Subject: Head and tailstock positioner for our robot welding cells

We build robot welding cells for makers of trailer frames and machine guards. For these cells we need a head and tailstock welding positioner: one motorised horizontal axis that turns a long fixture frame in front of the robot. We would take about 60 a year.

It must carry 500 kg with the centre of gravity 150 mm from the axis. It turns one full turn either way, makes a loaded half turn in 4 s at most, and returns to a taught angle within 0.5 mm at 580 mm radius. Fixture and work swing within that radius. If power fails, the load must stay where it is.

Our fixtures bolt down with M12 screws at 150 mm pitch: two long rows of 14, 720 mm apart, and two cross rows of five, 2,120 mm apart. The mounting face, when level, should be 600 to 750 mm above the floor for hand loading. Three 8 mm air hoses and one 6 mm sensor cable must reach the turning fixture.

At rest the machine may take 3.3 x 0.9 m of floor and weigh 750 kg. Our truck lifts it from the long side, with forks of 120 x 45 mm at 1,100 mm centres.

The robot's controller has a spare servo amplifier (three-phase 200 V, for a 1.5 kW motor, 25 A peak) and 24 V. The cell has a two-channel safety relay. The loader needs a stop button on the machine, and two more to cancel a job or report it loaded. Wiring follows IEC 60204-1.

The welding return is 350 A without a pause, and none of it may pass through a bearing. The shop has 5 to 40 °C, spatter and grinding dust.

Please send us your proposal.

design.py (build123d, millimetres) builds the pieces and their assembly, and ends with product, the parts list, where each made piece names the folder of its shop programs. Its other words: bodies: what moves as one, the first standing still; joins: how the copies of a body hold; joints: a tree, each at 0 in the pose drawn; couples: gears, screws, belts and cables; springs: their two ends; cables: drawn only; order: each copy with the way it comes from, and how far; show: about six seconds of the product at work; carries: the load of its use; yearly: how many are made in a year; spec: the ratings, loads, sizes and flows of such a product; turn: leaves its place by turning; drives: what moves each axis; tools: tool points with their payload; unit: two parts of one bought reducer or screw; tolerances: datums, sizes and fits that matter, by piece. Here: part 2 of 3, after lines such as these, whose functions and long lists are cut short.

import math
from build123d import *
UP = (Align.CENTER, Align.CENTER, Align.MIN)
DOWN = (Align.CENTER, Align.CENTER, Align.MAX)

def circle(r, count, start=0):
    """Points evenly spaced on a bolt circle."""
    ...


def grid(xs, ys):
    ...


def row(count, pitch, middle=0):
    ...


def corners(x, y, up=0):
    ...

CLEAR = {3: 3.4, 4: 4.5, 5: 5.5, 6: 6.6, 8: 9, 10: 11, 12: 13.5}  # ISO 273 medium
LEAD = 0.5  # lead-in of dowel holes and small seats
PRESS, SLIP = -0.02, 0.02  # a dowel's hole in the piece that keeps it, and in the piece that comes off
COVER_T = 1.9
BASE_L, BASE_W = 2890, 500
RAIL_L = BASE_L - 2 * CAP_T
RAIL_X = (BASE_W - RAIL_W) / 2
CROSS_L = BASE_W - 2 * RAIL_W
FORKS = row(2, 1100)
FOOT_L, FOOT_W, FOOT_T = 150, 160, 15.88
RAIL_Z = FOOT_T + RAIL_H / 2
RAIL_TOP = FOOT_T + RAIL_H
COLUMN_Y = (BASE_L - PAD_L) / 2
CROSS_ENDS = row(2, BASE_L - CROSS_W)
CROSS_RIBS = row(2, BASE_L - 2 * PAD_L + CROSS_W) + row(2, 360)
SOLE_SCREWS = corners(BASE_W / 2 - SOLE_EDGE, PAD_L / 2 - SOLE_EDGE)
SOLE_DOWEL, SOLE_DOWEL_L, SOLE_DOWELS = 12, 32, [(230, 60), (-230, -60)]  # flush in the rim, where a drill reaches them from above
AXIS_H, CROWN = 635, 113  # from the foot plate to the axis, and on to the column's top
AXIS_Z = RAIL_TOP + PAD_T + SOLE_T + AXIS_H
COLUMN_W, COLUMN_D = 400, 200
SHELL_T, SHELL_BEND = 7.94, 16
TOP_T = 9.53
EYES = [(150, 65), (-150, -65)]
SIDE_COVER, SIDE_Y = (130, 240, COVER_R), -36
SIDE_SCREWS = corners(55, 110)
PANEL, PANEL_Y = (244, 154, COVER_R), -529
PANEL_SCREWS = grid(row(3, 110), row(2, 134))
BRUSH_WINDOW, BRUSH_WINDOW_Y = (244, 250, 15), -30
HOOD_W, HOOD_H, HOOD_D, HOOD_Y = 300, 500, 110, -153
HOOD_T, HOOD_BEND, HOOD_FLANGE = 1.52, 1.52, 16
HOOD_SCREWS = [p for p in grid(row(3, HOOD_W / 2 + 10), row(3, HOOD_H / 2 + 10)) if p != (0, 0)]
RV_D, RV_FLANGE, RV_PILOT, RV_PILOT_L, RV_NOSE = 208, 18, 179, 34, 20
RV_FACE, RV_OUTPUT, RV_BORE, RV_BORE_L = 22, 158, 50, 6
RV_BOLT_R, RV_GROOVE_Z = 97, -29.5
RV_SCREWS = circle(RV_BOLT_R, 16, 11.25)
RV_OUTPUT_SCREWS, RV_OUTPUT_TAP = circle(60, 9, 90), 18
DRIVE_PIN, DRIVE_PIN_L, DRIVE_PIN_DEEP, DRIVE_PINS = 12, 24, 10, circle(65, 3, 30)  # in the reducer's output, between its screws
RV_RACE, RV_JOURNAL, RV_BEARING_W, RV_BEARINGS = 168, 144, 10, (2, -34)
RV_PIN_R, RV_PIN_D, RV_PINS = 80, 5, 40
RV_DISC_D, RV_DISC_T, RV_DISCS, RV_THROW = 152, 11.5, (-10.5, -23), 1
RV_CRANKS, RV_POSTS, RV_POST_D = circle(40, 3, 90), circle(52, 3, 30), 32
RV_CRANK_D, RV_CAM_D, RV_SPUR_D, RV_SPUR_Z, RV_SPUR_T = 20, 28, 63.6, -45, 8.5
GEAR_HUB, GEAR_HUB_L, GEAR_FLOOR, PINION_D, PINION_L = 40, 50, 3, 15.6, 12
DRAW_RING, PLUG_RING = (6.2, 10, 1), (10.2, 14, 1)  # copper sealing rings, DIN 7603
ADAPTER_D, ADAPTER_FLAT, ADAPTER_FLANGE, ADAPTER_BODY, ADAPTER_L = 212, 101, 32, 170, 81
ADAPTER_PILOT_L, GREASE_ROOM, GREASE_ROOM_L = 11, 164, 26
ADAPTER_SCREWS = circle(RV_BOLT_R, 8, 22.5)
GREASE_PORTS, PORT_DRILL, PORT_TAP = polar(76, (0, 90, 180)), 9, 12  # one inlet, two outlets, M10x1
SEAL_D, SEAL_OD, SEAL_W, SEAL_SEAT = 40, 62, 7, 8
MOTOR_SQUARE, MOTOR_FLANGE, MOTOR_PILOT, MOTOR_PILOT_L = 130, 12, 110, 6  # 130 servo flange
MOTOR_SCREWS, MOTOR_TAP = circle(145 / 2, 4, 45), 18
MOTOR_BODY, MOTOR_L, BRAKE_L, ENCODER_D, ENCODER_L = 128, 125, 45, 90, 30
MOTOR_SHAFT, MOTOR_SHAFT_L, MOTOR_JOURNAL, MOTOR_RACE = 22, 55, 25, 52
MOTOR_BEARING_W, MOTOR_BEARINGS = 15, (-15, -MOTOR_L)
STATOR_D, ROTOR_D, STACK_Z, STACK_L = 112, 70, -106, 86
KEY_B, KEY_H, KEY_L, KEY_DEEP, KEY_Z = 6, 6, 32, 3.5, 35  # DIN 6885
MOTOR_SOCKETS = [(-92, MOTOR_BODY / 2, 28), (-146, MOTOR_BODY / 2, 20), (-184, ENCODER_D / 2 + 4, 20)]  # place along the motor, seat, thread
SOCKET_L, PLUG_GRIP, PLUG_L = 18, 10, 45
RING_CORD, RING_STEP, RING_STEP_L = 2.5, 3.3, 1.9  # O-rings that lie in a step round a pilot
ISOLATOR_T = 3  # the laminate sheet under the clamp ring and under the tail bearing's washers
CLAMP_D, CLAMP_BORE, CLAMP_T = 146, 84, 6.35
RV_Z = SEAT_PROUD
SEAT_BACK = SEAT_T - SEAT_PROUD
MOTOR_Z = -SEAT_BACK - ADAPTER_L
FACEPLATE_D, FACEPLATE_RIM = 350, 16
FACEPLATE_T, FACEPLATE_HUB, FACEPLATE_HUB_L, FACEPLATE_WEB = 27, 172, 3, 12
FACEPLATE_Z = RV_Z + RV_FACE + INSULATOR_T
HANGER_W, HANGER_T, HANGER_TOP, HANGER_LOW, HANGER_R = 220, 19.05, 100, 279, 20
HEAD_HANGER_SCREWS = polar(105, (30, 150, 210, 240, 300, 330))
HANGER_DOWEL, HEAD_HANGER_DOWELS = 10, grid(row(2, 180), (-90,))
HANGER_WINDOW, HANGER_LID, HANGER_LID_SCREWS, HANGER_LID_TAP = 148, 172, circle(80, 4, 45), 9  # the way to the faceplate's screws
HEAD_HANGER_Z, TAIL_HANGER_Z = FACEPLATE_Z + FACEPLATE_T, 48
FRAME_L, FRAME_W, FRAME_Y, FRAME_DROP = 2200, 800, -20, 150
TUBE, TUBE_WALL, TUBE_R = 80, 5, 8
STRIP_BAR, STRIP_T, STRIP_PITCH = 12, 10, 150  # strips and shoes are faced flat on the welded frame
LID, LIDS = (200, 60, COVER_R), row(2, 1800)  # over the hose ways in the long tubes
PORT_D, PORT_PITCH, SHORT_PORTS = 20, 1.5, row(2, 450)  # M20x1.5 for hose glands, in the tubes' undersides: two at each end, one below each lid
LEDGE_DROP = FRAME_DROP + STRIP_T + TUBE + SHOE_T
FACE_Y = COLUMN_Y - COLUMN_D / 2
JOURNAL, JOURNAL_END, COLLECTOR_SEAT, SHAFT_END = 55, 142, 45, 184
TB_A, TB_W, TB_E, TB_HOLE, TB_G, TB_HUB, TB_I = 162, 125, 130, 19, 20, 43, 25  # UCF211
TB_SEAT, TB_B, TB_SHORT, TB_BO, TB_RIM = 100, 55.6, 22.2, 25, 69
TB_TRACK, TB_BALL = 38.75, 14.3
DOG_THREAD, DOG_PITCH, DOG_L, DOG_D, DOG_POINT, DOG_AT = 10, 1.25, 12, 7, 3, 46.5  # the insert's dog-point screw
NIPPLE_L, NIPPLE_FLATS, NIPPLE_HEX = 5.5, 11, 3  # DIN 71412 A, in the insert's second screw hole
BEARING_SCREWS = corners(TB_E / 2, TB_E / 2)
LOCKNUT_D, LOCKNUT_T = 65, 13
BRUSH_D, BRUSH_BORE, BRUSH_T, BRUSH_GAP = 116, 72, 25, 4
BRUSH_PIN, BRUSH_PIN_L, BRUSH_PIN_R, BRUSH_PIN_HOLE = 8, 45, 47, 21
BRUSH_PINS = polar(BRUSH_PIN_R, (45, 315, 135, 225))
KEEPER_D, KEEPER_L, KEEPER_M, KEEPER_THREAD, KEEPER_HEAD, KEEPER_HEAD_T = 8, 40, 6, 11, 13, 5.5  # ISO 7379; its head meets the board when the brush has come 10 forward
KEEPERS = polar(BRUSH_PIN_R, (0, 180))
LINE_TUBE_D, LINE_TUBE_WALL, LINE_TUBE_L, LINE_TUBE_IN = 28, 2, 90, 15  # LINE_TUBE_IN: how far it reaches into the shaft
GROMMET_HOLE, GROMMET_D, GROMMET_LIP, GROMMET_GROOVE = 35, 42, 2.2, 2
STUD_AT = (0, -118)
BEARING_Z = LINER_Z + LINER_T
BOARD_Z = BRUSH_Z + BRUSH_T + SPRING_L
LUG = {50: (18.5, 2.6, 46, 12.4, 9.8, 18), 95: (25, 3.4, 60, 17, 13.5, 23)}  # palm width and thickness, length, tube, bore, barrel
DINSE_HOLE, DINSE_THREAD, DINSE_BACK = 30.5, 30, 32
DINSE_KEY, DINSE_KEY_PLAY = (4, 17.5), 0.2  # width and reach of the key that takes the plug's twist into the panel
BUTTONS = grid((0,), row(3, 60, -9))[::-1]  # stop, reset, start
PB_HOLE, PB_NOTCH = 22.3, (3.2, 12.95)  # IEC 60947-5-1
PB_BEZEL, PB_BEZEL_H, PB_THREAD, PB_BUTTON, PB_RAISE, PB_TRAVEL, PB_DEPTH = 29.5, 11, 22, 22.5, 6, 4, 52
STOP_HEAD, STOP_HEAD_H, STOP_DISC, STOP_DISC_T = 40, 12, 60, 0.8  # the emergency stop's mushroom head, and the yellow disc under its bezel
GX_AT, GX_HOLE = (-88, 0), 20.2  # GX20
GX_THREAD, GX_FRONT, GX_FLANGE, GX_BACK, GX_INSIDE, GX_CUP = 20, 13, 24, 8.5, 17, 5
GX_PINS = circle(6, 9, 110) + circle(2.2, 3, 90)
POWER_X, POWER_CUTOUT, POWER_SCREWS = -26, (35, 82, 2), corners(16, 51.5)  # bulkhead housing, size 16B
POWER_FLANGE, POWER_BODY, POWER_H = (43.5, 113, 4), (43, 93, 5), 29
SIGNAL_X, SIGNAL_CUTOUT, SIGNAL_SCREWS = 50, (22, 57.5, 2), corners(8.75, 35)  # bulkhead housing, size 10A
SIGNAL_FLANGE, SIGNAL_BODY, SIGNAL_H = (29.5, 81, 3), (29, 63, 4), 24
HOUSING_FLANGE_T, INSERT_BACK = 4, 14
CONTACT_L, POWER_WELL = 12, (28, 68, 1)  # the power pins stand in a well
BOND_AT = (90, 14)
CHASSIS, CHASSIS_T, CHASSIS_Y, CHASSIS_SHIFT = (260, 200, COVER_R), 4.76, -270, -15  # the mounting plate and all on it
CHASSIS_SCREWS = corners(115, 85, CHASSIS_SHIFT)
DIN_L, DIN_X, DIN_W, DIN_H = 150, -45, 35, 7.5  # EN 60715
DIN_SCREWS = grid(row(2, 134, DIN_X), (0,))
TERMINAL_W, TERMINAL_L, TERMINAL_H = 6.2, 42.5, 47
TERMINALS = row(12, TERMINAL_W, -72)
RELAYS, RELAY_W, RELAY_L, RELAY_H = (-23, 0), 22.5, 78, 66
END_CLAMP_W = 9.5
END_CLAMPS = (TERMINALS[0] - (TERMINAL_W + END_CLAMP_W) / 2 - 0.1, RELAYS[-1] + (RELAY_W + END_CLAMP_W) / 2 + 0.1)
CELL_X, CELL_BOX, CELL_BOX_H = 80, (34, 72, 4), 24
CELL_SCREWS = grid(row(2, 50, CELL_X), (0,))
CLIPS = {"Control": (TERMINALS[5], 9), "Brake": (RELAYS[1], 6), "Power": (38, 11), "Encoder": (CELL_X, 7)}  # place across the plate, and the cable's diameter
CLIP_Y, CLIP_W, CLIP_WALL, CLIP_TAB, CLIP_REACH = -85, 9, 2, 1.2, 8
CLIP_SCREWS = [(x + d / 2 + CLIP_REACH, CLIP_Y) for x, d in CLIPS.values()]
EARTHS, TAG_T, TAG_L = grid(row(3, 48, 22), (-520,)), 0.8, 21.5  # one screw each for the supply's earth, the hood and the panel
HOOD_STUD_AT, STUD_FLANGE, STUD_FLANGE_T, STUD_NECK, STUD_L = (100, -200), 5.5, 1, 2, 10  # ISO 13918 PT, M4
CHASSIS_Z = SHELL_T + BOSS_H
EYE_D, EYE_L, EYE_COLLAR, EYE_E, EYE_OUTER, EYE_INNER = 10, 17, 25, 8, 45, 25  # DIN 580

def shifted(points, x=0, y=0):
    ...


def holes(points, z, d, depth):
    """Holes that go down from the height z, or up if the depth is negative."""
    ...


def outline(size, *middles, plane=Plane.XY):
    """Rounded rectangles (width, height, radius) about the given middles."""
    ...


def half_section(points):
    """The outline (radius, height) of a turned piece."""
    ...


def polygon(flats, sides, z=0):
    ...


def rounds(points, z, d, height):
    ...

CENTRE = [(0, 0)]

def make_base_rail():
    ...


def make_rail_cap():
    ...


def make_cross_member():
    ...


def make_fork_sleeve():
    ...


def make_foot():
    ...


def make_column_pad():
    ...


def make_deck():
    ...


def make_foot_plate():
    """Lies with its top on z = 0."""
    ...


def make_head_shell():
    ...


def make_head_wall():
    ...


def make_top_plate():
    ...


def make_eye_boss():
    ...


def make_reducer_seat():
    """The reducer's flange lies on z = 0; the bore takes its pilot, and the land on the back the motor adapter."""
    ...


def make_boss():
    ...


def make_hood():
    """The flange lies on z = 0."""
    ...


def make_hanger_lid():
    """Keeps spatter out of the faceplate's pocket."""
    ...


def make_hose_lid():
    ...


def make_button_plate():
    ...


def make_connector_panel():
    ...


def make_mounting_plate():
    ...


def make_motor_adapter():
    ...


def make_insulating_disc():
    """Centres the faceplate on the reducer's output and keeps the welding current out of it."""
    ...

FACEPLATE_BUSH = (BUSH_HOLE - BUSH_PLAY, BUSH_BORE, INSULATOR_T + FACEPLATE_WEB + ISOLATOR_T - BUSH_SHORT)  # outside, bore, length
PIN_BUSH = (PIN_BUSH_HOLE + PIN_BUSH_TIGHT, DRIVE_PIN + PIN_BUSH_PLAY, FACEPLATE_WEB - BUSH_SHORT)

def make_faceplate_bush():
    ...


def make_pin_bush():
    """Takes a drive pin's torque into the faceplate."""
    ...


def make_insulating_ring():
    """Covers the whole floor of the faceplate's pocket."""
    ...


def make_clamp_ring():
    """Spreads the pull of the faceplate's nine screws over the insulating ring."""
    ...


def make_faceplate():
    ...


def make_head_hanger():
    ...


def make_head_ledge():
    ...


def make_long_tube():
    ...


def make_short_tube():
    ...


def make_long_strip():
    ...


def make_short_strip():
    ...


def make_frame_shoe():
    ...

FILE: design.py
# ---- bought: the reducer; its flange's back lies on z = 0, and its teeth and lobes are left plain

def make_reducer_case():
    pilot, race = RV_PILOT / 2, RV_RACE / 2
    front, back = RV_BEARINGS[0], RV_BEARINGS[1] + RV_BEARING_W
    with BuildPart() as case:
        revolve(half_section([(race, RV_NOSE), (pilot, RV_NOSE), (pilot, RV_FLANGE), (RV_D / 2, RV_FLANGE), (RV_D / 2, 0), (pilot, 0), (pilot, RV_GROOVE_Z + 2),
                              (pilot - 2.4, RV_GROOVE_Z + 2),
                              (pilot - 2.4, RV_GROOVE_Z - 2), (pilot, RV_GROOVE_Z - 2), (pilot, LEAD - RV_PILOT_L), (pilot - LEAD, -RV_PILOT_L), (race, -RV_PILOT_L),
                              (race, back),
                              (RV_PIN_R, back), (RV_PIN_R, front), (race, front)]), Axis.Z)
        rounds(circle(RV_PIN_R, RV_PINS), back, RV_PIN_D, front - back)
        holes(RV_SCREWS, RV_FLANGE, CLEAR[8], RV_FLANGE)
    return case.part


def make_reducer_carrier():
    """The output: two flanges on three posts, with the cranks between them."""
    journal, front, back = RV_JOURNAL / 2 - 0.05, RV_BEARINGS[0], RV_BEARINGS[1]
    with BuildPart() as carrier:
        revolve(half_section([(0, front), (journal, front), (journal, front + RV_BEARING_W + 0.05), (RV_OUTPUT / 2, front + RV_BEARING_W + 0.05),
                              (RV_OUTPUT / 2, RV_FACE), (0, RV_FACE)]), Axis.Z)
        rounds(RV_POSTS, front, RV_POST_D, back - front)
        rounds(CENTRE, back + RV_BEARING_W, 2 * journal, -RV_BEARING_W - 1)
        holes(CENTRE, RV_FACE, RV_BORE, RV_BORE_L)
        holes(CENTRE, RV_FACE, RV_BORE + 2 * RING_STEP, RING_STEP_L)
        holes(CENTRE, RV_FACE, PINION_D + 2, RV_FACE - back + 1)
        holes(RV_CRANKS, RV_SPUR_Z, RV_CRANK_D + 0.1, RV_SPUR_Z - front - RV_BEARING_W)
        holes(RV_OUTPUT_SCREWS, RV_FACE, 12, RV_OUTPUT_TAP)
        holes(DRIVE_PINS, RV_FACE, DRIVE_PIN + PRESS, DRIVE_PIN_DEEP)
    return carrier.part


def make_reducer_bearing():
    with BuildPart() as bearing:
        Cylinder(RV_RACE / 2, RV_BEARING_W, align=UP)
        holes(CENTRE, RV_BEARING_W, RV_JOURNAL, RV_BEARING_W)
    return bearing.part


def make_reducer_seal():
    with BuildPart() as seal:
        revolve(half_section([(RV_RACE / 2, 0), (RV_RACE / 2, 7), (RV_OUTPUT / 2 + 1.5, 7), (RV_OUTPUT / 2 - 0.6, 2), (RV_OUTPUT / 2 + 1.5, 1),
                              (RV_OUTPUT / 2 + 2.5, 5.5), (RV_RACE / 2 - 1.5, 5.5), (RV_RACE / 2 - 1.5, 0)]), Axis.Z)
    return seal.part


def make_reducer_disc():
    with BuildPart() as disc:
        Cylinder(RV_DISC_D / 2, RV_DISC_T, align=UP)
        holes(RV_CRANKS, RV_DISC_T, RV_CAM_D + 0.1, RV_DISC_T)
        holes(RV_POSTS, RV_DISC_T, RV_POST_D + 2 * RV_THROW + 1, RV_DISC_T)
        holes(CENTRE, RV_DISC_T, PINION_D + 6, RV_DISC_T)
    return disc.part


def make_reducer_crank():
    """Two eccentrics, half a turn apart, and the spur gear that the input gear drives."""
    with BuildPart() as crank:
        rounds(CENTRE, RV_SPUR_Z, RV_CRANK_D, RV_BEARINGS[0] + RV_BEARING_W - RV_SPUR_Z - 0.1)
        rounds(CENTRE, RV_SPUR_Z, RV_SPUR_D, RV_SPUR_T)
        for z, throw in zip(RV_DISCS, (RV_THROW, -RV_THROW)):
            rounds([(throw, 0)], z, RV_CAM_D, RV_DISC_T)
    return crank.part


def make_input_gear():
    """The motor shaft's end bears on z = 0."""
    with BuildPart() as gear:
        rounds(CENTRE, GEAR_FLOOR, GEAR_HUB, -GEAR_HUB_L)
        chamfer(gear.edges().sort_by(Axis.Z)[-1], 1.6)
        rounds(CENTRE, GEAR_FLOOR, PINION_D, PINION_L)
        holes(CENTRE, 0, MOTOR_SHAFT + 0.02, GEAR_HUB_L)
        holes(CENTRE, 0, CLEAR[6], -GEAR_FLOOR - PINION_L)
        Box(KEY_B + 0.02, MOTOR_SHAFT / 2 + 2.8, GEAR_HUB_L, align=(Align.CENTER, Align.MIN, Align.MAX), mode=Mode.SUBTRACT)
    return gear.part


def make_shaft_seal():
    r, h, w = SEAL_D / 2, (SEAL_OD - SEAL_D) / 2, SEAL_W
    ring = [(0.93, 0), (1, 0.1), (1, 0.9), (0.93, 1), (0.76, 1), (0.72, 0.95), (0.72, 0.28)]
    lip = [(0.3, 0.28), (0.25, 0.42), (0.3, 0.56), (0.3, 0.76), (0.36, 0.8), (0.36, 0.88), (0.3, 0.95), (0.23, 0.95), (0, 0.72), (0.205, 0.28), (0.22, 0)]
    with BuildPart() as seal:
        revolve(half_section([(r + a * h, b * w) for a, b in ring] + [(r + a * w, b * w) for a, b in lip]), Axis.Z)
    return seal.part


# ---- bought: the servo motor; its flange's face lies on z = 0, its sockets point to -y

def motor_socket(z, seat, d):
    with Locations(Location((0, -seat, z), (90, 0, 0))):
        Box(d + 6, d + 6, 8, align=DOWN)
        rounds(CENTRE, 0, d, SOCKET_L)
        with Locations((0, d / 2 - 3, SOCKET_L)):  # the keyway
            Box(2, 3, PLUG_GRIP, align=DOWN, mode=Mode.SUBTRACT)
        holes(CENTRE, SOCKET_L, d - 5, PLUG_GRIP)


def make_motor_housing():
    with BuildPart() as housing:
        extrude(outline((MOTOR_SQUARE, MOTOR_SQUARE, 14)), -MOTOR_FLANGE)
        extrude(polygon(MOTOR_BODY, 8), -MOTOR_L)
        rounds(CENTRE, 0, MOTOR_PILOT, MOTOR_PILOT_L)
        chamfer(housing.edges().sort_by(Axis.Z)[-1], LEAD)
        motor_socket(*MOTOR_SOCKETS[0])
        holes(CENTRE, MOTOR_BEARINGS[0], STATOR_D, MOTOR_BEARINGS[0] - MOTOR_BEARINGS[1] - MOTOR_BEARING_W)
        holes(CENTRE, 0, MOTOR_RACE, MOTOR_L)
        holes(CENTRE, MOTOR_PILOT_L, MOTOR_JOURNAL + 1, MOTOR_PILOT_L)
        holes(MOTOR_SCREWS, 0, CLEAR[8], MOTOR_FLANGE)
    return housing.part


def make_motor_stator():
    with BuildPart() as stator:
        rounds(CENTRE, STACK_Z, STATOR_D, STACK_L)
        holes(CENTRE, STACK_Z, ROTOR_D + 1.5, -STACK_L)
    return stator.part


def make_motor_rotor():
    with BuildPart() as rotor:
        rounds(CENTRE, MOTOR_PILOT_L, MOTOR_SHAFT, MOTOR_SHAFT_L - MOTOR_PILOT_L)
        chamfer(rotor.edges().sort_by(Axis.Z)[-1], LEAD)
        rounds(CENTRE, MOTOR_PILOT_L, MOTOR_JOURNAL - 0.06, -MOTOR_PILOT_L - MOTOR_L - BRAKE_L)
        rounds(CENTRE, MOTOR_BEARINGS[0] - 0.05, MOTOR_JOURNAL + 7, MOTOR_BEARINGS[1] + MOTOR_BEARING_W - MOTOR_BEARINGS[0] + 0.1)
        rounds(CENTRE, STACK_Z, ROTOR_D, STACK_L)
        rounds(CENTRE, -MOTOR_L - 6, 92, -6)  # the brake's friction disc
        rounds(CENTRE, -MOTOR_L - BRAKE_L, 9, -12)
        rounds(CENTRE, -MOTOR_L - BRAKE_L - 12, 44, -2)  # the encoder's code disc
        with BuildSketch(Plane(origin=(0, MOTOR_SHAFT / 2 - KEY_DEEP, KEY_Z), x_dir=(0, 0, 1), z_dir=(0, 1, 0))):
            SlotOverall(KEY_L, KEY_B)
        extrude(amount=KEY_H, mode=Mode.SUBTRACT)
        holes(CENTRE, MOTOR_SHAFT_L, 6, 20)
    return rotor.part


def make_motor_bearing():
    with BuildPart() as bearing:
        Cylinder(MOTOR_RACE / 2, MOTOR_BEARING_W, align=UP)
        holes(CENTRE, MOTOR_BEARING_W, MOTOR_JOURNAL, MOTOR_BEARING_W)
    return bearing.part


def make_motor_brake():
    with BuildPart() as brake:
        extrude(polygon(MOTOR_BODY, 8, -MOTOR_L), -BRAKE_L)
        motor_socket(*MOTOR_SOCKETS[1])
        holes(CENTRE, -MOTOR_L, MOTOR_JOURNAL + 2, BRAKE_L)
        holes(CENTRE, -MOTOR_L - 5.8, 96, 6.4)
    return brake.part


def make_motor_encoder():
    with BuildPart() as encoder:
        rounds(CENTRE, -MOTOR_L - BRAKE_L, ENCODER_D, -ENCODER_L)
        fillet(encoder.edges().sort_by(Axis.Z)[0], 3)
        motor_socket(*MOTOR_SOCKETS[2])
        holes(CENTRE, -MOTOR_L - BRAKE_L, ENCODER_D - 12, 16)
        holes(CENTRE, -MOTOR_L - BRAKE_L - 18, ENCODER_D - 12, ENCODER_L - 21)  # behind the reading board
    return encoder.part


def motor_plug(d):
    """A keyed plug whose ring screws onto its socket; the socket's end bears on z = 0."""
    with BuildPart() as plug:
        revolve(half_section([(0, 0), (d / 2, 0), (d / 2, -PLUG_GRIP), (d / 2 + 3, -PLUG_GRIP), (d / 2 + 3, 6), (d / 2 - 1, 8), (d / 2 - 1, 22),
                              (d / 2 - 4, PLUG_L - PLUG_GRIP), (0, PLUG_L - PLUG_GRIP)]), Axis.Z)
    return plug.part


def make_power_plug():
    return motor_plug(MOTOR_SOCKETS[0][2])


def make_small_plug():
    return motor_plug(MOTOR_SOCKETS[1][2])


# ---- bought: tail bearing and welding return

def make_bearing_housing():
    with BuildPart() as housing:
        extrude(outline((TB_A, TB_A, (TB_A - TB_E) / 2)), TB_G)
        fillet(housing.edges().group_by(Axis.Z)[-1], 1.5)
        with Locations((0, 0, TB_G)):
            Cone(TB_W / 2 - 0.5, 0.46 * TB_W, TB_HUB - TB_G, align=UP)
        with Locations(Location((0, 0, (TB_G + TB_HUB) / 2 + 1), (90, 0, 0))):  # the grease nipple
            Cylinder(3.5, TB_W / 2 + 4, align=UP)
            Cylinder(2.2, TB_W / 2 + 8, align=UP)
        with Locations((0, 0, TB_I)):
            Sphere(TB_SEAT / 2 + 0.05, mode=Mode.SUBTRACT)  # the insert swivels in this seat
        holes(CENTRE, 0, 0.84 * TB_A, -0.35 * TB_G)
        holes(BEARING_SCREWS, TB_G, TB_HOLE, TB_G)
    return housing.part


def make_bearing_outer_ring():
    with BuildPart() as ring:
        Sphere(TB_SEAT / 2)
        Cylinder(TB_SEAT, TB_BO, mode=Mode.INTERSECT)
        Cylinder(TB_RIM / 2 + 0.05, TB_BO, mode=Mode.SUBTRACT)
        Torus(TB_TRACK, TB_BALL / 2 + 0.03, mode=Mode.SUBTRACT)
        with Locations((0, 0, -TB_BO / 2), (0, 0, TB_BO / 2)):
            Cylinder(0.2 * TB_RIM + 0.3 * TB_SEAT, 2.4, mode=Mode.SUBTRACT)  # the seals lie a little deep
    return ring.part


def make_bearing_inner_ring():
    """The shaft slides in it, greased, as the frame sags and warms, and takes it round by a dog-point screw."""
    with BuildPart() as ring:
        Cylinder(TB_RIM / 2, TB_B, align=UP)
        holes(CENTRE, TB_B, JOURNAL, TB_B)
        chamfer(ring.edges().filter_by(GeomType.CIRCLE), 0.6)
        with Locations((0, 0, TB_SHORT)):  # the row of balls
            Torus(TB_TRACK, TB_BALL / 2)
        with Locations(Location((0, 0, DOG_AT), (0, 90, 0)), Location((0, 0, DOG_AT), (-90, 0, 0))):
            holes(CENTRE, TB_RIM / 2, DOG_THREAD, TB_RIM / 2)
    return ring.part


def make_dog_screw():
    """Its point ends on z = 0."""
    with BuildPart() as screw:
        revolve(half_section([(0, 0), (DOG_D / 2, 0), (DOG_D / 2, DOG_POINT), (DOG_THREAD / 2 - 0.6, DOG_POINT), (DOG_THREAD / 2, DOG_POINT + 0.6),
                              (DOG_THREAD / 2, DOG_L), (0, DOG_L)]), Axis.Z)
        extrude(polygon(DOG_THREAD / 2, 6, DOG_L), -DOG_THREAD / 2, mode=Mode.SUBTRACT)
    return screw.part


def make_journal_nipple():
    with BuildPart() as nipple:
        revolve(half_section([*shank(DOG_THREAD, NIPPLE_L), (3, 0), (3, NIPPLE_HEX), (2.45, NIPPLE_HEX + 1.4), (2.45, NIPPLE_HEX + 2.8), (3.25, NIPPLE_HEX + 3.8),
                              (3.25, NIPPLE_HEX + 4.9), (1.6, NIPPLE_HEX + 7.5), (0, NIPPLE_HEX + 7.5)]), Axis.Z)
        extrude(polygon(NIPPLE_FLATS, 6), NIPPLE_HEX)
        holes(CENTRE, NIPPLE_HEX + 7.5, 2, NIPPLE_HEX + 7.5 + NIPPLE_L)
    return nipple.part


def make_locknut():
    with BuildPart() as nut:
        Cylinder(LOCKNUT_D / 2, LOCKNUT_T, align=UP)
        chamfer(nut.edges().sort_by(Axis.Z)[-1], 2)
        holes(CENTRE, LOCKNUT_T, COLLECTOR_SEAT, LOCKNUT_T)
        with PolarLocations(LOCKNUT_D / 2, 4):
            Box(5, 6, LOCKNUT_T, align=UP, mode=Mode.SUBTRACT)
    return nut.part


def make_brush():
    """Half a ring; its face lies on z = 0 and has grooves that clear the dust."""
    with BuildPart() as brush:
        Cylinder(BRUSH_D / 2, BRUSH_T, align=UP)
        holes(CENTRE, BRUSH_T, BRUSH_BORE, BRUSH_T)
        split(bisect_by=Plane.YZ.offset(BRUSH_GAP / 2))
        with PolarLocations(BRUSH_PIN_R, 3, start_angle=-60, angular_range=180):
            Box(BRUSH_D - BRUSH_BORE, 2, 2, align=UP, mode=Mode.SUBTRACT)
        holes(BRUSH_PINS[:2], BRUSH_T, BRUSH_PIN + 0.2, BRUSH_PIN_HOLE)
        holes(KEEPERS[:1], BRUSH_T, KEEPER_M, KEEPER_THREAD + 1)
    return brush.part


def make_brush_keeper():
    """A shoulder screw; its shoulder bears on z = 0."""
    neck, head, top = 0.38 * KEEPER_M, KEEPER_HEAD / 2, KEEPER_L + KEEPER_HEAD_T
    with BuildPart() as screw:
        revolve(half_section([*shank(KEEPER_M, KEEPER_THREAD)[:-1], (KEEPER_M / 2, -2.6), (neck, -2.6), (neck, 0), (KEEPER_D / 2, 0), (KEEPER_D / 2, KEEPER_L),
                              (head, KEEPER_L), (head, top - LEAD), (head - LEAD, top), (0, top)]), Axis.Z)
        extrude(polygon(4, 6, top), -3.3, mode=Mode.SUBTRACT)
    return screw.part


def make_grommet():
    """The cover's outer face lies on z = 0."""
    with BuildPart() as grommet:
        rounds(CENTRE, 0, GROMMET_D, GROMMET_LIP)
        rounds(CENTRE, -GROMMET_GROOVE, GROMMET_D, -GROMMET_LIP)
        fillet(grommet.edges(), 0.4 * GROMMET_LIP)
        rounds(CENTRE, 0, GROMMET_HOLE, -GROMMET_GROOVE)
        holes(CENTRE, GROMMET_LIP, LINE_TUBE_D, GROMMET_GROOVE + 2 * GROMMET_LIP)
        fillet(grommet.edges().filter_by(GeomType.CIRCLE).filter_by(lambda edge: math.isclose(2 * edge.radius, LINE_TUBE_D)), 0.2 * GROMMET_LIP)
    return grommet.part


def make_port_plug():
    with BuildPart() as plug:
        revolve(half_section([*shank(PORT_D, 6), (12, 0), (12, 2.5), (11, 3.5), (0, 3.5)]), Axis.Z)
        extrude(polygon(8, 6, 3.5), -5, mode=Mode.SUBTRACT)
    return plug.part


def make_lug(area):
    palm, thick, length, tube, bore, barrel = LUG[area]
    end = length - palm / 2
    with BuildPart() as lug:
        with BuildSketch():
            Circle(palm / 2)
            with Locations((palm / 4 + 1, 0)):
                Rectangle(palm / 2 + 2.2, palm)
            Circle(5.25, mode=Mode.SUBTRACT)
        extrude(amount=thick)
        extrude(outline((tube, tube, tube / 2 - 0.02), (0, tube / 2), plane=Plane.YZ.offset(end - barrel)), barrel)
        loft([outline((palm, thick, 0.2 * thick), (0, thick / 2), plane=Plane.YZ.offset(palm / 2 + 2)),
              outline((tube, tube, tube / 2 - 0.02), (0, tube / 2), plane=Plane.YZ.offset(end - barrel))])
        with Locations(Location((end, 0, tube / 2), (0, 90, 0))):
            holes(CENTRE, 0, bore, barrel - 1)
    return lug.part


def make_return_socket():
    """Dinse 70-95 socket: a brass core in an insulating bush, whose collar lies on z = 0."""
    with BuildPart() as socket:
        rounds(CENTRE, 0, 42, 14)
        chamfer(socket.edges().sort_by(Axis.Z)[-1], 2)
        rounds(CENTRE, 0, DINSE_THREAD, -18)
        Box(*DINSE_KEY, COVER_T - 0.2, align=(Align.CENTER, Align.MIN, Align.MAX))
        rounds(CENTRE, 0, 22, -DINSE_BACK)
        holes(CENTRE, 14, 13, 24)
        holes(CENTRE, -DINSE_BACK, 10, -19)
    return socket.part


def make_return_socket_nut():
    with BuildPart() as nut:
        extrude(polygon(38, 6), -8)
        holes(CENTRE, 0, DINSE_THREAD, 8)
    return nut.part


# ---- bought: controls, connectors and terminals

def make_button_barrel():
    with BuildPart() as barrel:
        Cylinder(PB_BEZEL / 2, PB_BEZEL_H, align=UP)
        chamfer(barrel.edges().sort_by(Axis.Z)[-1], 2.2)
        rounds(CENTRE, 0, PB_THREAD, -18)
        holes(CENTRE, 1, PB_BUTTON + 0.3, -PB_BEZEL_H)
        with Locations((0, PB_THREAD / 2, 0)):  # the key for the notch in the plate
            Box(3, 2.4, 1.6, align=DOWN)
    return barrel.part


def make_button_cap():
    with BuildPart() as cap:
        rounds(CENTRE, 1.2 + PB_TRAVEL, PB_BUTTON, PB_BEZEL_H + PB_RAISE - 1.2 - PB_TRAVEL)
        fillet(cap.edges().sort_by(Axis.Z)[-1], 0.8)
    return cap.part


def make_stop_head():
    """A mushroom head; pushed in, it stays 1 clear of the bezel."""
    under = PB_BEZEL_H + PB_TRAVEL + 1
    with BuildPart() as head:
        rounds(CENTRE, under, PB_BUTTON, 1.2 + PB_TRAVEL - under)
        rounds(CENTRE, under, STOP_HEAD, STOP_HEAD_H)
        fillet(head.edges().sort_by(Axis.Z)[-1], 4)
    return head.part


def make_stop_disc():
    with BuildPart() as disc:
        Cylinder(STOP_DISC / 2, STOP_DISC_T, align=UP)
        holes(CENTRE, STOP_DISC_T, PB_HOLE, STOP_DISC_T)
        Box(*PB_NOTCH, STOP_DISC_T, align=(Align.CENTER, Align.MIN, Align.MIN), mode=Mode.SUBTRACT)
    return disc.part


def make_button_nut():
    with BuildPart() as nut:
        rounds(CENTRE, -COVER_T, 28, -5)
        holes(circle(14, 12), -COVER_T, 2, 5)
        holes(CENTRE, -COVER_T, PB_THREAD + 0.1, 5)
    return nut.part


def make_button_blocks():
    with BuildPart() as blocks:
        extrude(outline((30, 40, 2), plane=Plane.XY.offset(-14)), -10)
        holes(CENTRE, -14, PB_THREAD + 0.1, 4)
        with Locations((-10, 0, -24), (10, 0, -24)):
            Box(9.6, 38, PB_DEPTH - 24, align=DOWN)
        holes(corners(10, 14), -PB_DEPTH, 6.6, -2)  # the terminal screws
    return blocks.part


def make_control_socket():
    """GX20; the panel's back lies on z = 0."""
    with BuildPart() as socket:
        rounds(CENTRE, -GX_BACK, GX_THREAD, GX_BACK + GX_FRONT)
        chamfer(socket.edges().sort_by(Axis.Z)[-1], 0.4)
        rounds(CENTRE, 0, GX_FLANGE, -2.5)
        holes(CENTRE, GX_FRONT, GX_INSIDE, GX_FRONT - 1)
        with Locations((0, GX_INSIDE / 2, 1)):  # the slot for the plug's key
            Box(2.2, 1.2, GX_FRONT, align=UP, mode=Mode.SUBTRACT)
        rounds(GX_PINS, -GX_BACK - GX_CUP, 1.5, GX_BACK + GX_CUP + GX_FRONT - 2)
    return socket.part


def make_control_socket_nut():
    with BuildPart() as nut:
        extrude(polygon(23, 6), 2)
        holes(CENTRE, 2, GX_THREAD + 0.08, 2)
    return nut.part


def bulkhead(flange, body, height, cutout, screws, d):
    with BuildPart() as housing:
        extrude(outline(flange), HOUSING_FLANGE_T)
        extrude(outline(body), height)
        chamfer(housing.edges().group_by(Axis.Z)[-1], 0.8)
        extrude(outline(cutout), height, mode=Mode.SUBTRACT)
        holes(screws, HOUSING_FLANGE_T, CLEAR[d], HOUSING_FLANGE_T)
    return housing.part


def make_power_housing():
    with BuildPart() as housing:
        add(bulkhead(POWER_FLANGE, POWER_BODY, POWER_H, POWER_CUTOUT, POWER_SCREWS, 4))
        for side in (-1, 1):  # the pegs for the plug's levers
            with Locations(Location((side * POWER_BODY[0] / 2, 0, POWER_H - 10), (0, side * 90, 0))):
                rounds(grid((0,), row(2, 50)), -1, 5, 4)
    return housing.part


def make_signal_housing():
    with BuildPart() as housing:
        add(bulkhead(SIGNAL_FLANGE, SIGNAL_BODY, SIGNAL_H, SIGNAL_CUTOUT, SIGNAL_SCREWS, 3))
        with BuildSketch(Plane.XY.offset(SIGNAL_H - 12)):  # the locking lever, folded back
            with Locations((SIGNAL_BODY[0] / 2, 0)):
                RectangleRounded(18, 44, 5)
                RectangleRounded(12, 36, 2, mode=Mode.SUBTRACT)
            Rectangle(SIGNAL_BODY[0] - 2, SIGNAL_BODY[1], mode=Mode.SUBTRACT)
        extrude(amount=8)
    return housing.part


def insert(cutout, height, contacts, d, well=None):
    """With a well it has pins, else sockets."""
    with BuildPart() as block:
        extrude(outline(cutout, plane=Plane.XY.offset(HOUSING_FLANGE_T)), 4)
        extrude(outline((cutout[0] - 3, cutout[1] - 10, 2), plane=Plane.XY.offset(-INSERT_BACK)), INSERT_BACK + height - 2)
        if well:
            extrude(outline(well, plane=Plane.XY.offset(height - 2)), -CONTACT_L, mode=Mode.SUBTRACT)
            rounds(contacts, height - 3, d, -CONTACT_L)
        else:
            holes(contacts, height - 2, d, CONTACT_L)
    return block.part


def make_power_insert():
    """Pins on the machine, so that the controller's live plug has the sockets (IEC 60204-1)."""
    return insert(POWER_CUTOUT, POWER_H, grid(row(2, 13), row(3, 20)), 4, POWER_WELL)


def make_signal_insert():
    return insert(SIGNAL_CUTOUT, SIGNAL_H, grid(row(2, 8), row(5, 8)), 2.5)


def make_din_rail():
    with BuildPart() as rail:
        with BuildSketch(Plane.YZ):
            Polygon((0, 0), (13.5, 0), (13.5, DIN_H - 1), (DIN_W / 2, DIN_H - 1), (DIN_W / 2, DIN_H), (12.5, DIN_H), (12.5, 1), (0, 1), align=None)
            mirror(about=Plane.YZ)
        extrude(amount=DIN_L / 2, both=True)
        holes(shifted(DIN_SCREWS, -DIN_X), 1, CLEAR[4], 1)
    return rail.part


def rail_block(width, length, height, shoulder):
    """Stands on the rail's lips, and snaps under them with two sprung feet."""
    lip = DIN_W / 2
    with BuildPart() as block:
        with BuildSketch(Plane.YZ):
            Polygon((0, DIN_H), (lip, DIN_H), (lip, DIN_H - 1), (lip - 0.5, DIN_H - 1), (lip + 0.5, DIN_H - 3), (lip + 1.5, DIN_H - 3), (lip + 1.5, DIN_H + 2),
                    (length / 2, DIN_H + 2), (length / 2, shoulder), (length / 4, shoulder), (length / 4, height), (0, height), align=None)
            mirror(about=Plane.YZ)
        extrude(amount=width / 2, both=True)
        holes(grid((0,), row(2, 0.75 * length)), shoulder, 3.6, 5)  # the clamping screws
    return block.part


def make_terminal():
    return rail_block(TERMINAL_W - 0.1, TERMINAL_L, TERMINAL_H, TERMINAL_H - 8)


def make_end_clamp():
    return rail_block(END_CLAMP_W, TERMINAL_L, TERMINAL_H - 12, TERMINAL_H - 20)


def make_brake_relay():
    return rail_block(RELAY_W, RELAY_L, RELAY_H, RELAY_H / 2)


def make_battery_box():
    with BuildPart() as box:
        extrude(outline(CELL_BOX), CELL_BOX_H)
        fillet(box.edges().group_by(Axis.Z)[-1], 2)
        extrude(outline((CELL_SCREWS[1][0] - CELL_SCREWS[0][0] + 12, 14, 4)), 3)
        holes(shifted(CELL_SCREWS, -CELL_X), 3, CLEAR[4], 3)
    return box.part


def make_ring_terminal(d):
    with BuildPart() as terminal:
        with BuildSketch():
            Circle(d)
            with Locations((6, 0)):
                Rectangle(12, 3.4)
            Circle(d / 2 + 0.2, mode=Mode.SUBTRACT)
        extrude(amount=TAG_T)
        with Locations(Location((11, 0, 2), (0, 90, 0))):
            rounds(CENTRE, 0, 4, TAG_L - 11)
            holes(CENTRE, TAG_L - 11, 2.4, 8)
    return terminal.part


def make_cable_clip(d):
    """A rubber-lined band round a cable that runs along y; its two ends lie under one screw."""
    r, screw = d / 2 + CLIP_WALL, d / 2 + CLIP_REACH
    with BuildPart() as clip:
        with BuildSketch(Plane.XZ):
            with Locations((0, r)):
                Circle(r)
            Rectangle(screw + CLIP_W / 2, CLIP_TAB, align=(Align.MIN, Align.MIN))
            with Locations((0, r)):
                Circle(d / 2, mode=Mode.SUBTRACT)
        extrude(amount=CLIP_W / 2, both=True)
        holes([(screw, 0)], CLIP_TAB, CLEAR[4], CLIP_TAB)
    return clip.part


# ---- bought: fasteners and seals

HEAD_D = {3: 5.5, 4: 7, 6: 10, 8: 13, 10: 16, 12: 18}
HEX_KEY = {3: 2.5, 4: 3, 6: 5, 8: 6, 10: 8, 12: 10}
NUT = {3: (5.5, 2.4), 4: (7, 3.2), 10: (16, 8.4)}
WASHER = {10: (10.5, 20, 2), 12: (13, 24, 2.5)}
LARGE_WASHER = {8: (8.4, 24, 2), 10: (10.5, 30, 2.5)}  # ISO 7093
THICK_WASHER = {12: (13, 30, 6)}  # DIN 7349
LOCK_WASHER = {4: (4.1, 7.6, 0.9), 6: (6.1, 11.8, 1.6), 10: (10.2, 18.1, 2.2), 12: (12.2, 21.1, 2.5)}  # DIN 127 B
BOLT_HEAD = 6.4


def shank(d, length):
    tip = min(0.6, 0.12 * d)
    return [(0, -length), (d / 2 - tip, -length), (d / 2, tip - length), (d / 2, 0)]


def make_cap_screw(d, length):
    with BuildPart() as screw:
        revolve(half_section([*shank(d, length), (HEAD_D[d] / 2, 0), (HEAD_D[d] / 2, 0.9 * d), (HEAD_D[d] / 2 - 0.09 * d, d), (0, d)]), Axis.Z)
        extrude(polygon(HEX_KEY[d], 6, d), -0.55 * d, mode=Mode.SUBTRACT)
    return screw.part


def make_button_screw(length):
    with BuildPart() as screw:
        with BuildSketch(Plane.XZ):
            with BuildLine():
                Polyline((1.55, 2.2), (0, 2.2), *shank(4, length), (3.8, 0), (3.8, 0.33))
                ThreePointArc((3.8, 0.33), (2.9, 1.5), (1.55, 2.2))
            make_face()
        revolve(axis=Axis.Z)
        extrude(polygon(2.5, 6, 2.2), -1.3, mode=Mode.SUBTRACT)
    return screw.part


def make_hex_bolt(d, length):
    with BuildPart() as bolt:
        revolve(half_section([*shank(d, length), (0, 0)]), Axis.Z)
        extrude(polygon(NUT[d][0], 6), BOLT_HEAD)
    return bolt.part


def make_set_screw(d, length):
    with BuildPart() as screw:
        revolve(half_section([*shank(d, length), (0, 0)]), Axis.Z)
        extrude(polygon(d / 2, 6), -0.5 * d, mode=Mode.SUBTRACT)
    return screw.part


def make_nut(d):
    with BuildPart() as nut:
        extrude(polygon(NUT[d][0], 6), NUT[d][1])
        holes(CENTRE, NUT[d][1], d, NUT[d][1])
    return nut.part


def make_washer(bore, d, thickness):
    with BuildPart() as washer:
        Cylinder(d / 2, thickness, align=UP)
        holes(CENTRE, thickness, bore, thickness)
    return washer.part


def make_dowel(d, length):
    with BuildPart() as pin:
        Cylinder(d / 2, length, align=UP)
        chamfer(pin.edges().filter_by(GeomType.CIRCLE), 0.1 * d)
    return pin.part


def make_column_dowel():
    """Tapped at its upper end, so that it can be drawn."""
    with BuildPart() as pin:
        add(make_dowel(SOLE_DOWEL, SOLE_DOWEL_L))
        holes(CENTRE, SOLE_DOWEL_L, 6, 12)
    return pin.part


def make_grooved_pin():
    """Three grooves in its upper half throw up ridges that bite into the laminate; the ridges are left plain."""
    with BuildPart() as pin:
        add(make_dowel(BRUSH_PIN, BRUSH_PIN_L))
        holes(circle(BRUSH_PIN / 2, 3), BRUSH_PIN_L, 0.8, BRUSH_PIN_L / 2)
    return pin.part


def make_weld_stud():
    with BuildPart() as stud:
        revolve(half_section([(0, 0), (STUD_FLANGE / 2, 0), (STUD_FLANGE / 2, STUD_FLANGE_T), (1.77, STUD_FLANGE_T), (1.77, STUD_NECK), (2, STUD_NECK),
                              (2, STUD_L - 0.4), (1.6, STUD_L), (0, STUD_L)]), Axis.Z)
    return stud.part


def make_key():
    with BuildPart() as key:
        with BuildSketch():
            SlotOverall(KEY_L, KEY_B)
        extrude(amount=KEY_H)
        chamfer(key.edges().group_by(Axis.Z)[0] + key.edges().group_by(Axis.Z)[-1], 0.3)
    return key.part


def make_o_ring(bore, cord):
    with BuildPart() as ring:
        Torus((bore + cord) / 2, cord / 2)
    return ring.part


def make_grease_plug():
    with BuildPart() as plug:
        revolve(half_section([(0, -8), (4.3, -8), (5, -7.3), (5, -1.5), (4.2, -1.5), (4.2, 0), (7, 0), (7, 2.5), (6.5, 3), (0, 3)]), Axis.Z)
        extrude(polygon(5, 6, 3), -5, mode=Mode.SUBTRACT)
    return plug.part


def make_lifting_eye():
    wire = (EYE_OUTER - EYE_INNER) / 2
    with BuildPart() as eye:
        revolve(half_section([*shank(EYE_D, EYE_L), (EYE_COLLAR / 2, 0), (EYE_COLLAR / 2, 0.45 * EYE_E), (0.28 * wire, EYE_E), (0, EYE_E)]), Axis.Z)
        with Locations(Location((0, 0, EYE_OUTER / 2 + 0.02), (90, 0, 0))):
            Torus((EYE_OUTER - wire) / 2, wire / 2)
    return eye.part


# ---- places

def place(origin, x_dir, z_dir):
    return Plane(origin=origin, x_dir=x_dir, z_dir=z_dir).location


def each(where, points, z, piece, turn=Rot()):
    return [where * Pos(x, y, z) * turn * piece for x, y in points]


ABOUT, OVER = Rot(0, 180, 0), Rot(180, 0, 0)
HEAD = place((0, -FACE_Y, AXIS_Z), (-1, 0, 0), (0, 1, 0))  # on the axis, z out of the column toward the frame
TAIL = place((0, FACE_Y, AXIS_Z), (1, 0, 0), (0, -1, 0))
HEAD_IN, TAIL_IN = HEAD * ABOUT, TAIL * ABOUT  # z into the column

HEAD_SIDE, TAIL_SIDE = (place((-COLUMN_W / 2, y, AXIS_Z + SIDE_Y), (0, -1, 0), (-1, 0, 0)) for y in (-COLUMN_Y, COLUMN_Y))
HEAD_PANEL, TAIL_PANEL = (inside * Pos(0, PANEL_Y, COLUMN_D) for inside in (HEAD_IN, TAIL_IN))
HOOD_AT = HEAD_IN * Pos(0, HOOD_Y, COLUMN_D)
BRUSH_COVER_AT = TAIL_IN * Pos(0, BRUSH_WINDOW_Y, COLUMN_D)
CHASSIS_AT = HEAD_IN * Pos(0, CHASSIS_Y, CHASSIS_Z)
REDUCER, MOTOR = HEAD * Pos(0, 0, RV_Z), HEAD * Pos(0, 0, MOTOR_Z)
PLUGS = [MOTOR * Location((0, -seat - SOCKET_L, z), (90, 0, 0)) for z, seat, _ in MOTOR_SOCKETS]
SOLES = [Pos(0, y, AXIS_Z - AXIS_H) for y in (-COLUMN_Y, COLUMN_Y)]
TOPS = [Pos(0, y, AXIS_Z + CROWN) for y in (-COLUMN_Y, COLUMN_Y)]
FRAME = Pos(0, FRAME_Y, AXIS_Z - FRAME_DROP)
LONG_SIDES = [FRAME * Rot(0, 0, a) * Pos(0, (FRAME_W - TUBE) / 2, 0) for a in (90, 270)]
SHORT_SIDES = [FRAME * Rot(0, 0, a) * Pos(0, (FRAME_L - TUBE) / 2, 0) for a in (180, 0)]
LEDGES = [side * Pos(0, -TUBE / 2, FRAME_DROP - LEDGE_DROP) for side in SHORT_SIDES]
LID_PLACES = [side * Location((x, TUBE / 2, -STRIP_T - TUBE / 2), (-90, 0, 0)) for side in LONG_SIDES for x in LIDS]
PORT_PLACES = [side * Location((x, 0, -STRIP_T - TUBE), (180, 0, 0)) for sides, xs in ((LONG_SIDES, LIDS), (SHORT_SIDES, SHORT_PORTS)) for side in sides for x in xs]
BUTTON_PLACES = [HEAD_SIDE * Pos(x, y, COVER_T + under) for (x, y), under in zip(BUTTONS, (STOP_DISC_T, 0, 0))]
STUD = TAIL_IN * Pos(*STUD_AT, BOARD_Z) * ABOUT  # on the brush board's front
LUGS_Z = LARGE_WASHER[10][2] + NUT[10][1]  # the lugs lie between two nuts, the widest first, so that no laminate is in their grip
BRUSH_LUGS = [STUD * Pos(0, 0, LUGS_Z + LUG[95][1] + k * LUG[50][1]) * Rot(0, 0, a) for k, a in enumerate((0, 180))]
RETURN_LUGS = [STUD * Pos(0, 0, LUGS_Z) * Rot(0, 0, 270), TAIL_PANEL * Pos(0, 0, COVER_T - DINSE_BACK) * ABOUT * Rot(0, 0, 90)]
EARTH_LUGS = [HEAD_IN * Pos(x, y, CHASSIS_Z) * Rot(0, 0, a) for (x, y), a in zip(EARTHS, (270, 90, 270))]
HOOD_STUD = HOOD_AT * Pos(*HOOD_STUD_AT, HOOD_D - HOOD_T) * ABOUT
BOND_LUGS = [HEAD_PANEL * Pos(*BOND_AT, 0) * ABOUT * Rot(0, 0, 270), HOOD_STUD * Pos(0, 0, STUD_FLANGE_T) * Rot(0, 0, 90)]
EYE_PLACES = [at * Pos(x, s * y, 0) for at, s in zip(TOPS, (1, -1)) for x, y in EYES]
CLIP_PLACES = {name: CHASSIS_AT * Pos(x, CLIP_Y, CHASSIS_T) for name, (x, _) in CLIPS.items()}

if __name__ == "__main__":
    rail, cap, foot, pad, plate, top, eye = make_base_rail(), make_rail_cap(), make_foot(), make_column_pad(), make_foot_plate(), make_top_plate(), make_lifting_eye()
    cross, sleeve, boss, brush, lid, shoe = make_cross_member(), make_fork_sleeve(), make_boss(), make_brush(), make_hose_lid(), make_frame_shoe()
    long_tube, short_tube, long_strip, short_strip = make_long_tube(), make_short_tube(), make_long_strip(), make_short_strip()
    disc, main_bearing, motor_bearing, small_plug = make_reducer_disc(), make_reducer_bearing(), make_motor_bearing(), make_small_plug()
    barrel, button, button_nut, blocks = make_button_barrel(), make_button_cap(), make_button_nut(), make_button_blocks()
    screw_12, screw_10, screw_8, screw_6 = make_cap_screw(12, 35), make_cap_screw(10, 25), make_cap_screw(8, 25), make_cap_screw(6, 12)
    sole_dowel, frame_dowel, eye_boss, port_plug = make_column_dowel(), make_dowel(HANGER_DOWEL, 30), make_eye_boss(), make_port_plug()
    washer_10, lock_12 = make_washer(*WASHER[10]), make_washer(*LOCK_WASHER[12])
    bond_lug, lock_4, lock_6 = make_ring_terminal(4), make_washer(*LOCK_WASHER[4]), make_washer(*LOCK_WASHER[6])
    cover_screw, lid_screw, washer_12, nut_4, nut_10 = make_button_screw(8), make_button_screw(6), make_washer(*WASHER[12]), make_nut(4), make_nut(10)
    brush_lug, return_lug, earth_lug, board_washer = make_lug(50), make_lug(95), make_ring_terminal(6), make_washer(*LARGE_WASHER[10])
    clamp_z, housing_top = FACEPLATE_Z + FACEPLATE_WEB + ISOLATOR_T, BEARING_Z + TB_G
    pinion_end = MOTOR_SHAFT_L + GEAR_FLOOR + PINION_L
    lugs_top = LUGS_Z + 2 * LUG[50][1] + LUG[95][1]
    assembly = Compound(children=[
        *[place((s * RAIL_X, 0, RAIL_Z), (0, 1, 0), (-s, 0, 0)) * rail for s in (-1, 1)],  # Base rail
        *[place((x, s * RAIL_L / 2, RAIL_Z), (1, 0, 0), (0, s, 0)) * cap for x in (-RAIL_X, RAIL_X) for s in (-1, 1)],  # Rail cap
        *[Pos(0, y, RAIL_Z) * cross for y in CROSS_ENDS + CROSS_RIBS],  # Cross member
        *[Pos(0, y, RAIL_Z) * sleeve for y in FORKS],  # Fork sleeve
        *[Rot(0, 0, a) * Pos((CROSS_L + FOOT_W) / 2, y, 0) * foot for a in (0, 180) for y in row(3, (BASE_L - FOOT_L) / 2)],  # Foot
        *[Pos(0, y, RAIL_TOP) * Rot(0, 0, a) * Pos(RAIL_X, 0, 0) * pad for y in (-COLUMN_Y, COLUMN_Y) for a in (0, 180)],  # Column pad
        Pos(0, 0, RAIL_TOP) * make_deck(),  # Deck-1
        *[c for at in SOLES for c in each(at, SOLE_DOWELS, -SOLE_DOWEL_L, sole_dowel)],  # Column dowel
        *[c for at in SOLES for c in each(at, SOLE_SCREWS, 0, washer_12)],  # Column washer
        *[c for at in SOLES for c in each(at, SOLE_SCREWS, WASHER[12][2], lock_12)],  # Column lock washer
        *[c for at in SOLES for c in each(at, SOLE_SCREWS, WASHER[12][2] + LOCK_WASHER[12][2], screw_12)],  # Column screw
        *[at * plate for at in SOLES],  # Foot plate
        *[at * Pos(0, 0, -TOP_T / 2) * turn * top for at, turn in zip(TOPS, (Rot(), OVER))],  # Top plate
        *[at * Pos(0, 0, -TOP_T) * eye_boss for at in EYE_PLACES],  # Eye boss
        *[at * eye for at in EYE_PLACES],  # Lifting eye
        HEAD * Pos(0, 0, -COLUMN_D) * make_head_shell(),  # Head shell-1
        HEAD * Pos(0, 0, -SHELL_T) * make_head_wall(),  # Head wall-1
        REDUCER * make_reducer_seat(),  # Reducer seat-1
        *each(HEAD_IN, shifted(CHASSIS_SCREWS, y=CHASSIS_Y) + EARTHS, SHELL_T, boss),  # Boss
        REDUCER * make_reducer_case(),  # Reducer case-1
        REDUCER * make_reducer_carrier(),  # Reducer carrier-1
        *[REDUCER * Pos(0, 0, z) * main_bearing for z in RV_BEARINGS],  # Reducer bearing
        REDUCER * Pos(0, 0, RV_NOSE - 7) * make_reducer_seal(),  # Reducer seal-1
        *[REDUCER * Pos(x, 0, z) * disc for x, z in zip((RV_THROW, -RV_THROW), RV_DISCS)],  # Reducer disc
        *each(REDUCER, RV_CRANKS, 0, make_reducer_crank()),  # Reducer crank
        *each(REDUCER, RV_SCREWS, RV_FLANGE, make_cap_screw(8, 35)),  # Reducer screw
        REDUCER * Pos(0, 0, RV_GROOVE_Z) * make_o_ring(174, 3),  # Case ring-1
        REDUCER * Pos(0, 0, RV_FACE - RING_STEP_L / 2) * make_o_ring(RV_BORE, RING_CORD),  # Output ring-1
        REDUCER * Pos(0, 0, RV_FACE) * make_insulating_disc(),  # Insulating disc-1
        HEAD * Pos(0, 0, FACEPLATE_Z) * make_faceplate(),  # Faceplate-1
        *each(REDUCER, DRIVE_PINS, RV_FACE - DRIVE_PIN_DEEP, make_dowel(DRIVE_PIN, DRIVE_PIN_L)),  # Drive pin
        *each(HEAD, DRIVE_PINS, FACEPLATE_Z + PIN_BUSH[2], make_pin_bush(), OVER),  # Pin bush
        *each(REDUCER, RV_OUTPUT_SCREWS, RV_FACE + FACEPLATE_BUSH[2], make_faceplate_bush(), OVER),  # Faceplate bush
        HEAD * Pos(0, 0, FACEPLATE_Z + FACEPLATE_WEB) * make_insulating_ring(),  # Insulating ring-1
        HEAD * Pos(0, 0, clamp_z) * make_clamp_ring(),  # Clamp ring-1
        *each(HEAD, RV_OUTPUT_SCREWS, clamp_z + CLAMP_T, make_cap_screw(12, 40)),  # Faceplate screw
        *each(HEAD, HEAD_HANGER_DOWELS, HEAD_HANGER_Z - FACEPLATE_RIM, frame_dowel),  # Hanger dowel
        HEAD * Pos(0, 0, HEAD_HANGER_Z) * make_head_hanger(),  # Head hanger-1
        LEDGES[0] * make_head_ledge(),  # Head ledge-1
        *each(HEAD, HEAD_HANGER_SCREWS, HEAD_HANGER_Z + HANGER_T, washer_12),  # Hanger washer
        *each(HEAD, HEAD_HANGER_SCREWS, HEAD_HANGER_Z + HANGER_T + WASHER[12][2], screw_12),  # Hanger screw
        HEAD * Pos(0, 0, HEAD_HANGER_Z + HANGER_T) * make_hanger_lid(),  # Hanger lid-1
        *each(HEAD, HANGER_LID_SCREWS, HEAD_HANGER_Z + HANGER_T + COVER_T, cover_screw),  # Hanger lid screw
        HEAD_IN * Pos(0, 0, SEAT_BACK) * make_motor_adapter(),  # Motor adapter-1
        HEAD * Pos(0, 0, -SEAT_BACK - GREASE_ROOM_L - SEAL_SEAT) * make_shaft_seal(),  # Shaft seal-1
        *each(HEAD_IN, ADAPTER_SCREWS, SEAT_BACK + ADAPTER_FLANGE, make_cap_screw(8, 45)),  # Adapter screw
        *each(HEAD_IN, GREASE_PORTS, -MOTOR_Z, make_washer(*PLUG_RING)),  # Plug ring
        *each(HEAD_IN, GREASE_PORTS, PLUG_RING[2] - MOTOR_Z, make_grease_plug()),  # Grease plug
        MOTOR * make_motor_housing(),  # Motor housing-1
        MOTOR * make_motor_stator(),  # Motor stator-1
        MOTOR * make_motor_rotor(),  # Motor rotor-1
        *[MOTOR * Pos(0, 0, z) * motor_bearing for z in MOTOR_BEARINGS],  # Motor bearing
        MOTOR * make_motor_brake(),  # Motor brake-1
        MOTOR * make_motor_encoder(),  # Motor encoder-1
        MOTOR * place((0, MOTOR_SHAFT / 2 - KEY_DEEP, KEY_Z), (0, 0, 1), (0, 1, 0)) * make_key(),  # Motor key-1
        MOTOR * Pos(0, 0, MOTOR_SHAFT_L) * make_input_gear(),  # Input gear-1
        MOTOR * Pos(0, 0, pinion_end) * make_washer(*DRAW_RING),  # Draw ring-1
        MOTOR * Pos(0, 0, pinion_end + DRAW_RING[2]) * make_cap_screw(6, 30),  # Draw screw-1
        MOTOR * Pos(0, 0, RING_STEP_L / 2) * make_o_ring(MOTOR_PILOT, RING_CORD),  # Motor ring-1
        *each(HEAD_IN, MOTOR_SCREWS, MOTOR_FLANGE - MOTOR_Z, screw_8),  # Motor screw
        PLUGS[0] * make_power_plug(),  # Power plug-1
        PLUGS[1] * small_plug,  # Brake plug-1
        PLUGS[2] * small_plug,  # Encoder plug-1
        CHASSIS_AT * make_mounting_plate(),  # Mounting plate-1
        *each(CHASSIS_AT, CHASSIS_SCREWS, CHASSIS_T, screw_6),  # Mounting screw
        CHASSIS_AT * Pos(DIN_X, 0, CHASSIS_T) * make_din_rail(),  # Top hat rail-1
        *each(CHASSIS_AT, DIN_SCREWS, CHASSIS_T + 1, lid_screw),  # Rail screw
        *each(CHASSIS_AT, grid(TERMINALS, (0,)), CHASSIS_T, make_terminal()),  # Terminal
        *each(CHASSIS_AT, grid(END_CLAMPS, (0,)), CHASSIS_T, make_end_clamp()),  # End clamp
        *each(CHASSIS_AT, grid(RELAYS, (0,)), CHASSIS_T, make_brake_relay()),  # Brake relay
        CHASSIS_AT * Pos(CELL_X, 0, CHASSIS_T) * make_battery_box(),  # Battery box-1
        *each(CHASSIS_AT, CELL_SCREWS, CHASSIS_T + 3, cover_screw),  # Battery box screw
        CLIP_PLACES["Control"] * make_cable_clip(CLIPS["Control"][1]),  # Control clip-1
        CLIP_PLACES["Brake"] * make_cable_clip(CLIPS["Brake"][1]),  # Brake clip-1
        CLIP_PLACES["Power"] * make_cable_clip(CLIPS["Power"][1]),  # Power clip-1
        CLIP_PLACES["Encoder"] * make_cable_clip(CLIPS["Encoder"][1]),  # Encoder clip-1
        *each(CHASSIS_AT, CLIP_SCREWS, CHASSIS_T + CLIP_TAB, lid_screw),  # Clip screw
        *[at * earth_lug for at in EARTH_LUGS],  # Earth terminal
        *each(HEAD_IN, EARTHS, CHASSIS_Z + TAG_T, lock_6),  # Earth lock washer
        *each(HEAD_IN, EARTHS, CHASSIS_Z + TAG_T + LOCK_WASHER[6][2], screw_6),  # Earth screw
        HEAD_SIDE * make_button_plate(),  # Button plate-1
        BUTTON_PLACES[0] * Pos(0, 0, -STOP_DISC_T) * make_stop_disc(),  # Stop disc-1
        *[at * barrel for at in BUTTON_PLACES[:1]],  # Stop barrel
        *[at * barrel for at in BUTTON_PLACES[1:]],  # Button barrel
        BUTTON_PLACES[0] * make_stop_head(),  # Stop button-1
        BUTTON_PLACES[1] * button,  # Reset button-1
        BUTTON_PLACES[2] * button,  # Start button-1
        *[at * Pos(0, 0, -STOP_DISC_T) * button_nut for at in BUTTON_PLACES[:1]],  # Stop nut
        *[at * button_nut for at in BUTTON_PLACES[1:]],  # Button nut
        *[at * blocks for at in BUTTON_PLACES[:1]],  # Stop contacts
        *[at * blocks for at in BUTTON_PLACES[1:]],  # Button contacts
        *[c for at in (HEAD_SIDE, TAIL_SIDE) for c in each(at, SIDE_SCREWS, COVER_T, cover_screw)],  # Side screw
        HEAD_PANEL * make_connector_panel(),  # Connector panel-1
        HEAD_PANEL * Pos(POWER_X, 0, COVER_T) * make_power_housing(),  # Power housing-1
        HEAD_PANEL * Pos(POWER_X, 0, COVER_T) * make_power_insert(),  # Power insert-1
        *each(HEAD_PANEL, shifted(POWER_SCREWS, POWER_X), COVER_T + HOUSING_FLANGE_T, make_cap_screw(4, 12)),  # Power screw
        *each(HEAD_PANEL, shifted(POWER_SCREWS, POWER_X), 0, nut_4, OVER),  # Power nut
        HEAD_PANEL * Pos(SIGNAL_X, 0, COVER_T) * make_signal_housing(),  # Signal housing-1
        HEAD_PANEL * Pos(SIGNAL_X, 0, COVER_T) * make_signal_insert(),  # Signal insert-1
        *each(HEAD_PANEL, shifted(SIGNAL_SCREWS, SIGNAL_X), COVER_T + HOUSING_FLANGE_T, make_cap_screw(3, 10)),  # Signal screw
        *each(HEAD_PANEL, shifted(SIGNAL_SCREWS, SIGNAL_X), 0, make_nut(3), OVER),  # Signal nut
        HEAD_PANEL * Pos(*GX_AT, 0) * make_control_socket(),  # Control socket-1
        HEAD_PANEL * Pos(*GX_AT, COVER_T) * make_control_socket_nut(),  # Control socket nut-1
        HEAD_PANEL * Pos(*BOND_AT, COVER_T) * cover_screw,  # Bond screw-1
        *[at * bond_lug for at in BOND_LUGS],  # Bond terminal
        *[at * Pos(0, 0, TAG_T) * lock_4 for at in BOND_LUGS],  # Bond lock washer
        *[at * Pos(0, 0, TAG_T + LOCK_WASHER[4][2]) * nut_4 for at in BOND_LUGS],  # Bond nut
        *[c for at in (HEAD_PANEL, TAIL_PANEL) for c in each(at, PANEL_SCREWS, COVER_T, cover_screw)],  # Panel screw
        HOOD_AT * make_hood(),  # Hood-1
        HOOD_STUD * make_weld_stud(),  # Hood stud-1
        *each(HOOD_AT, HOOD_SCREWS, HOOD_T, cover_screw),  # Hood screw
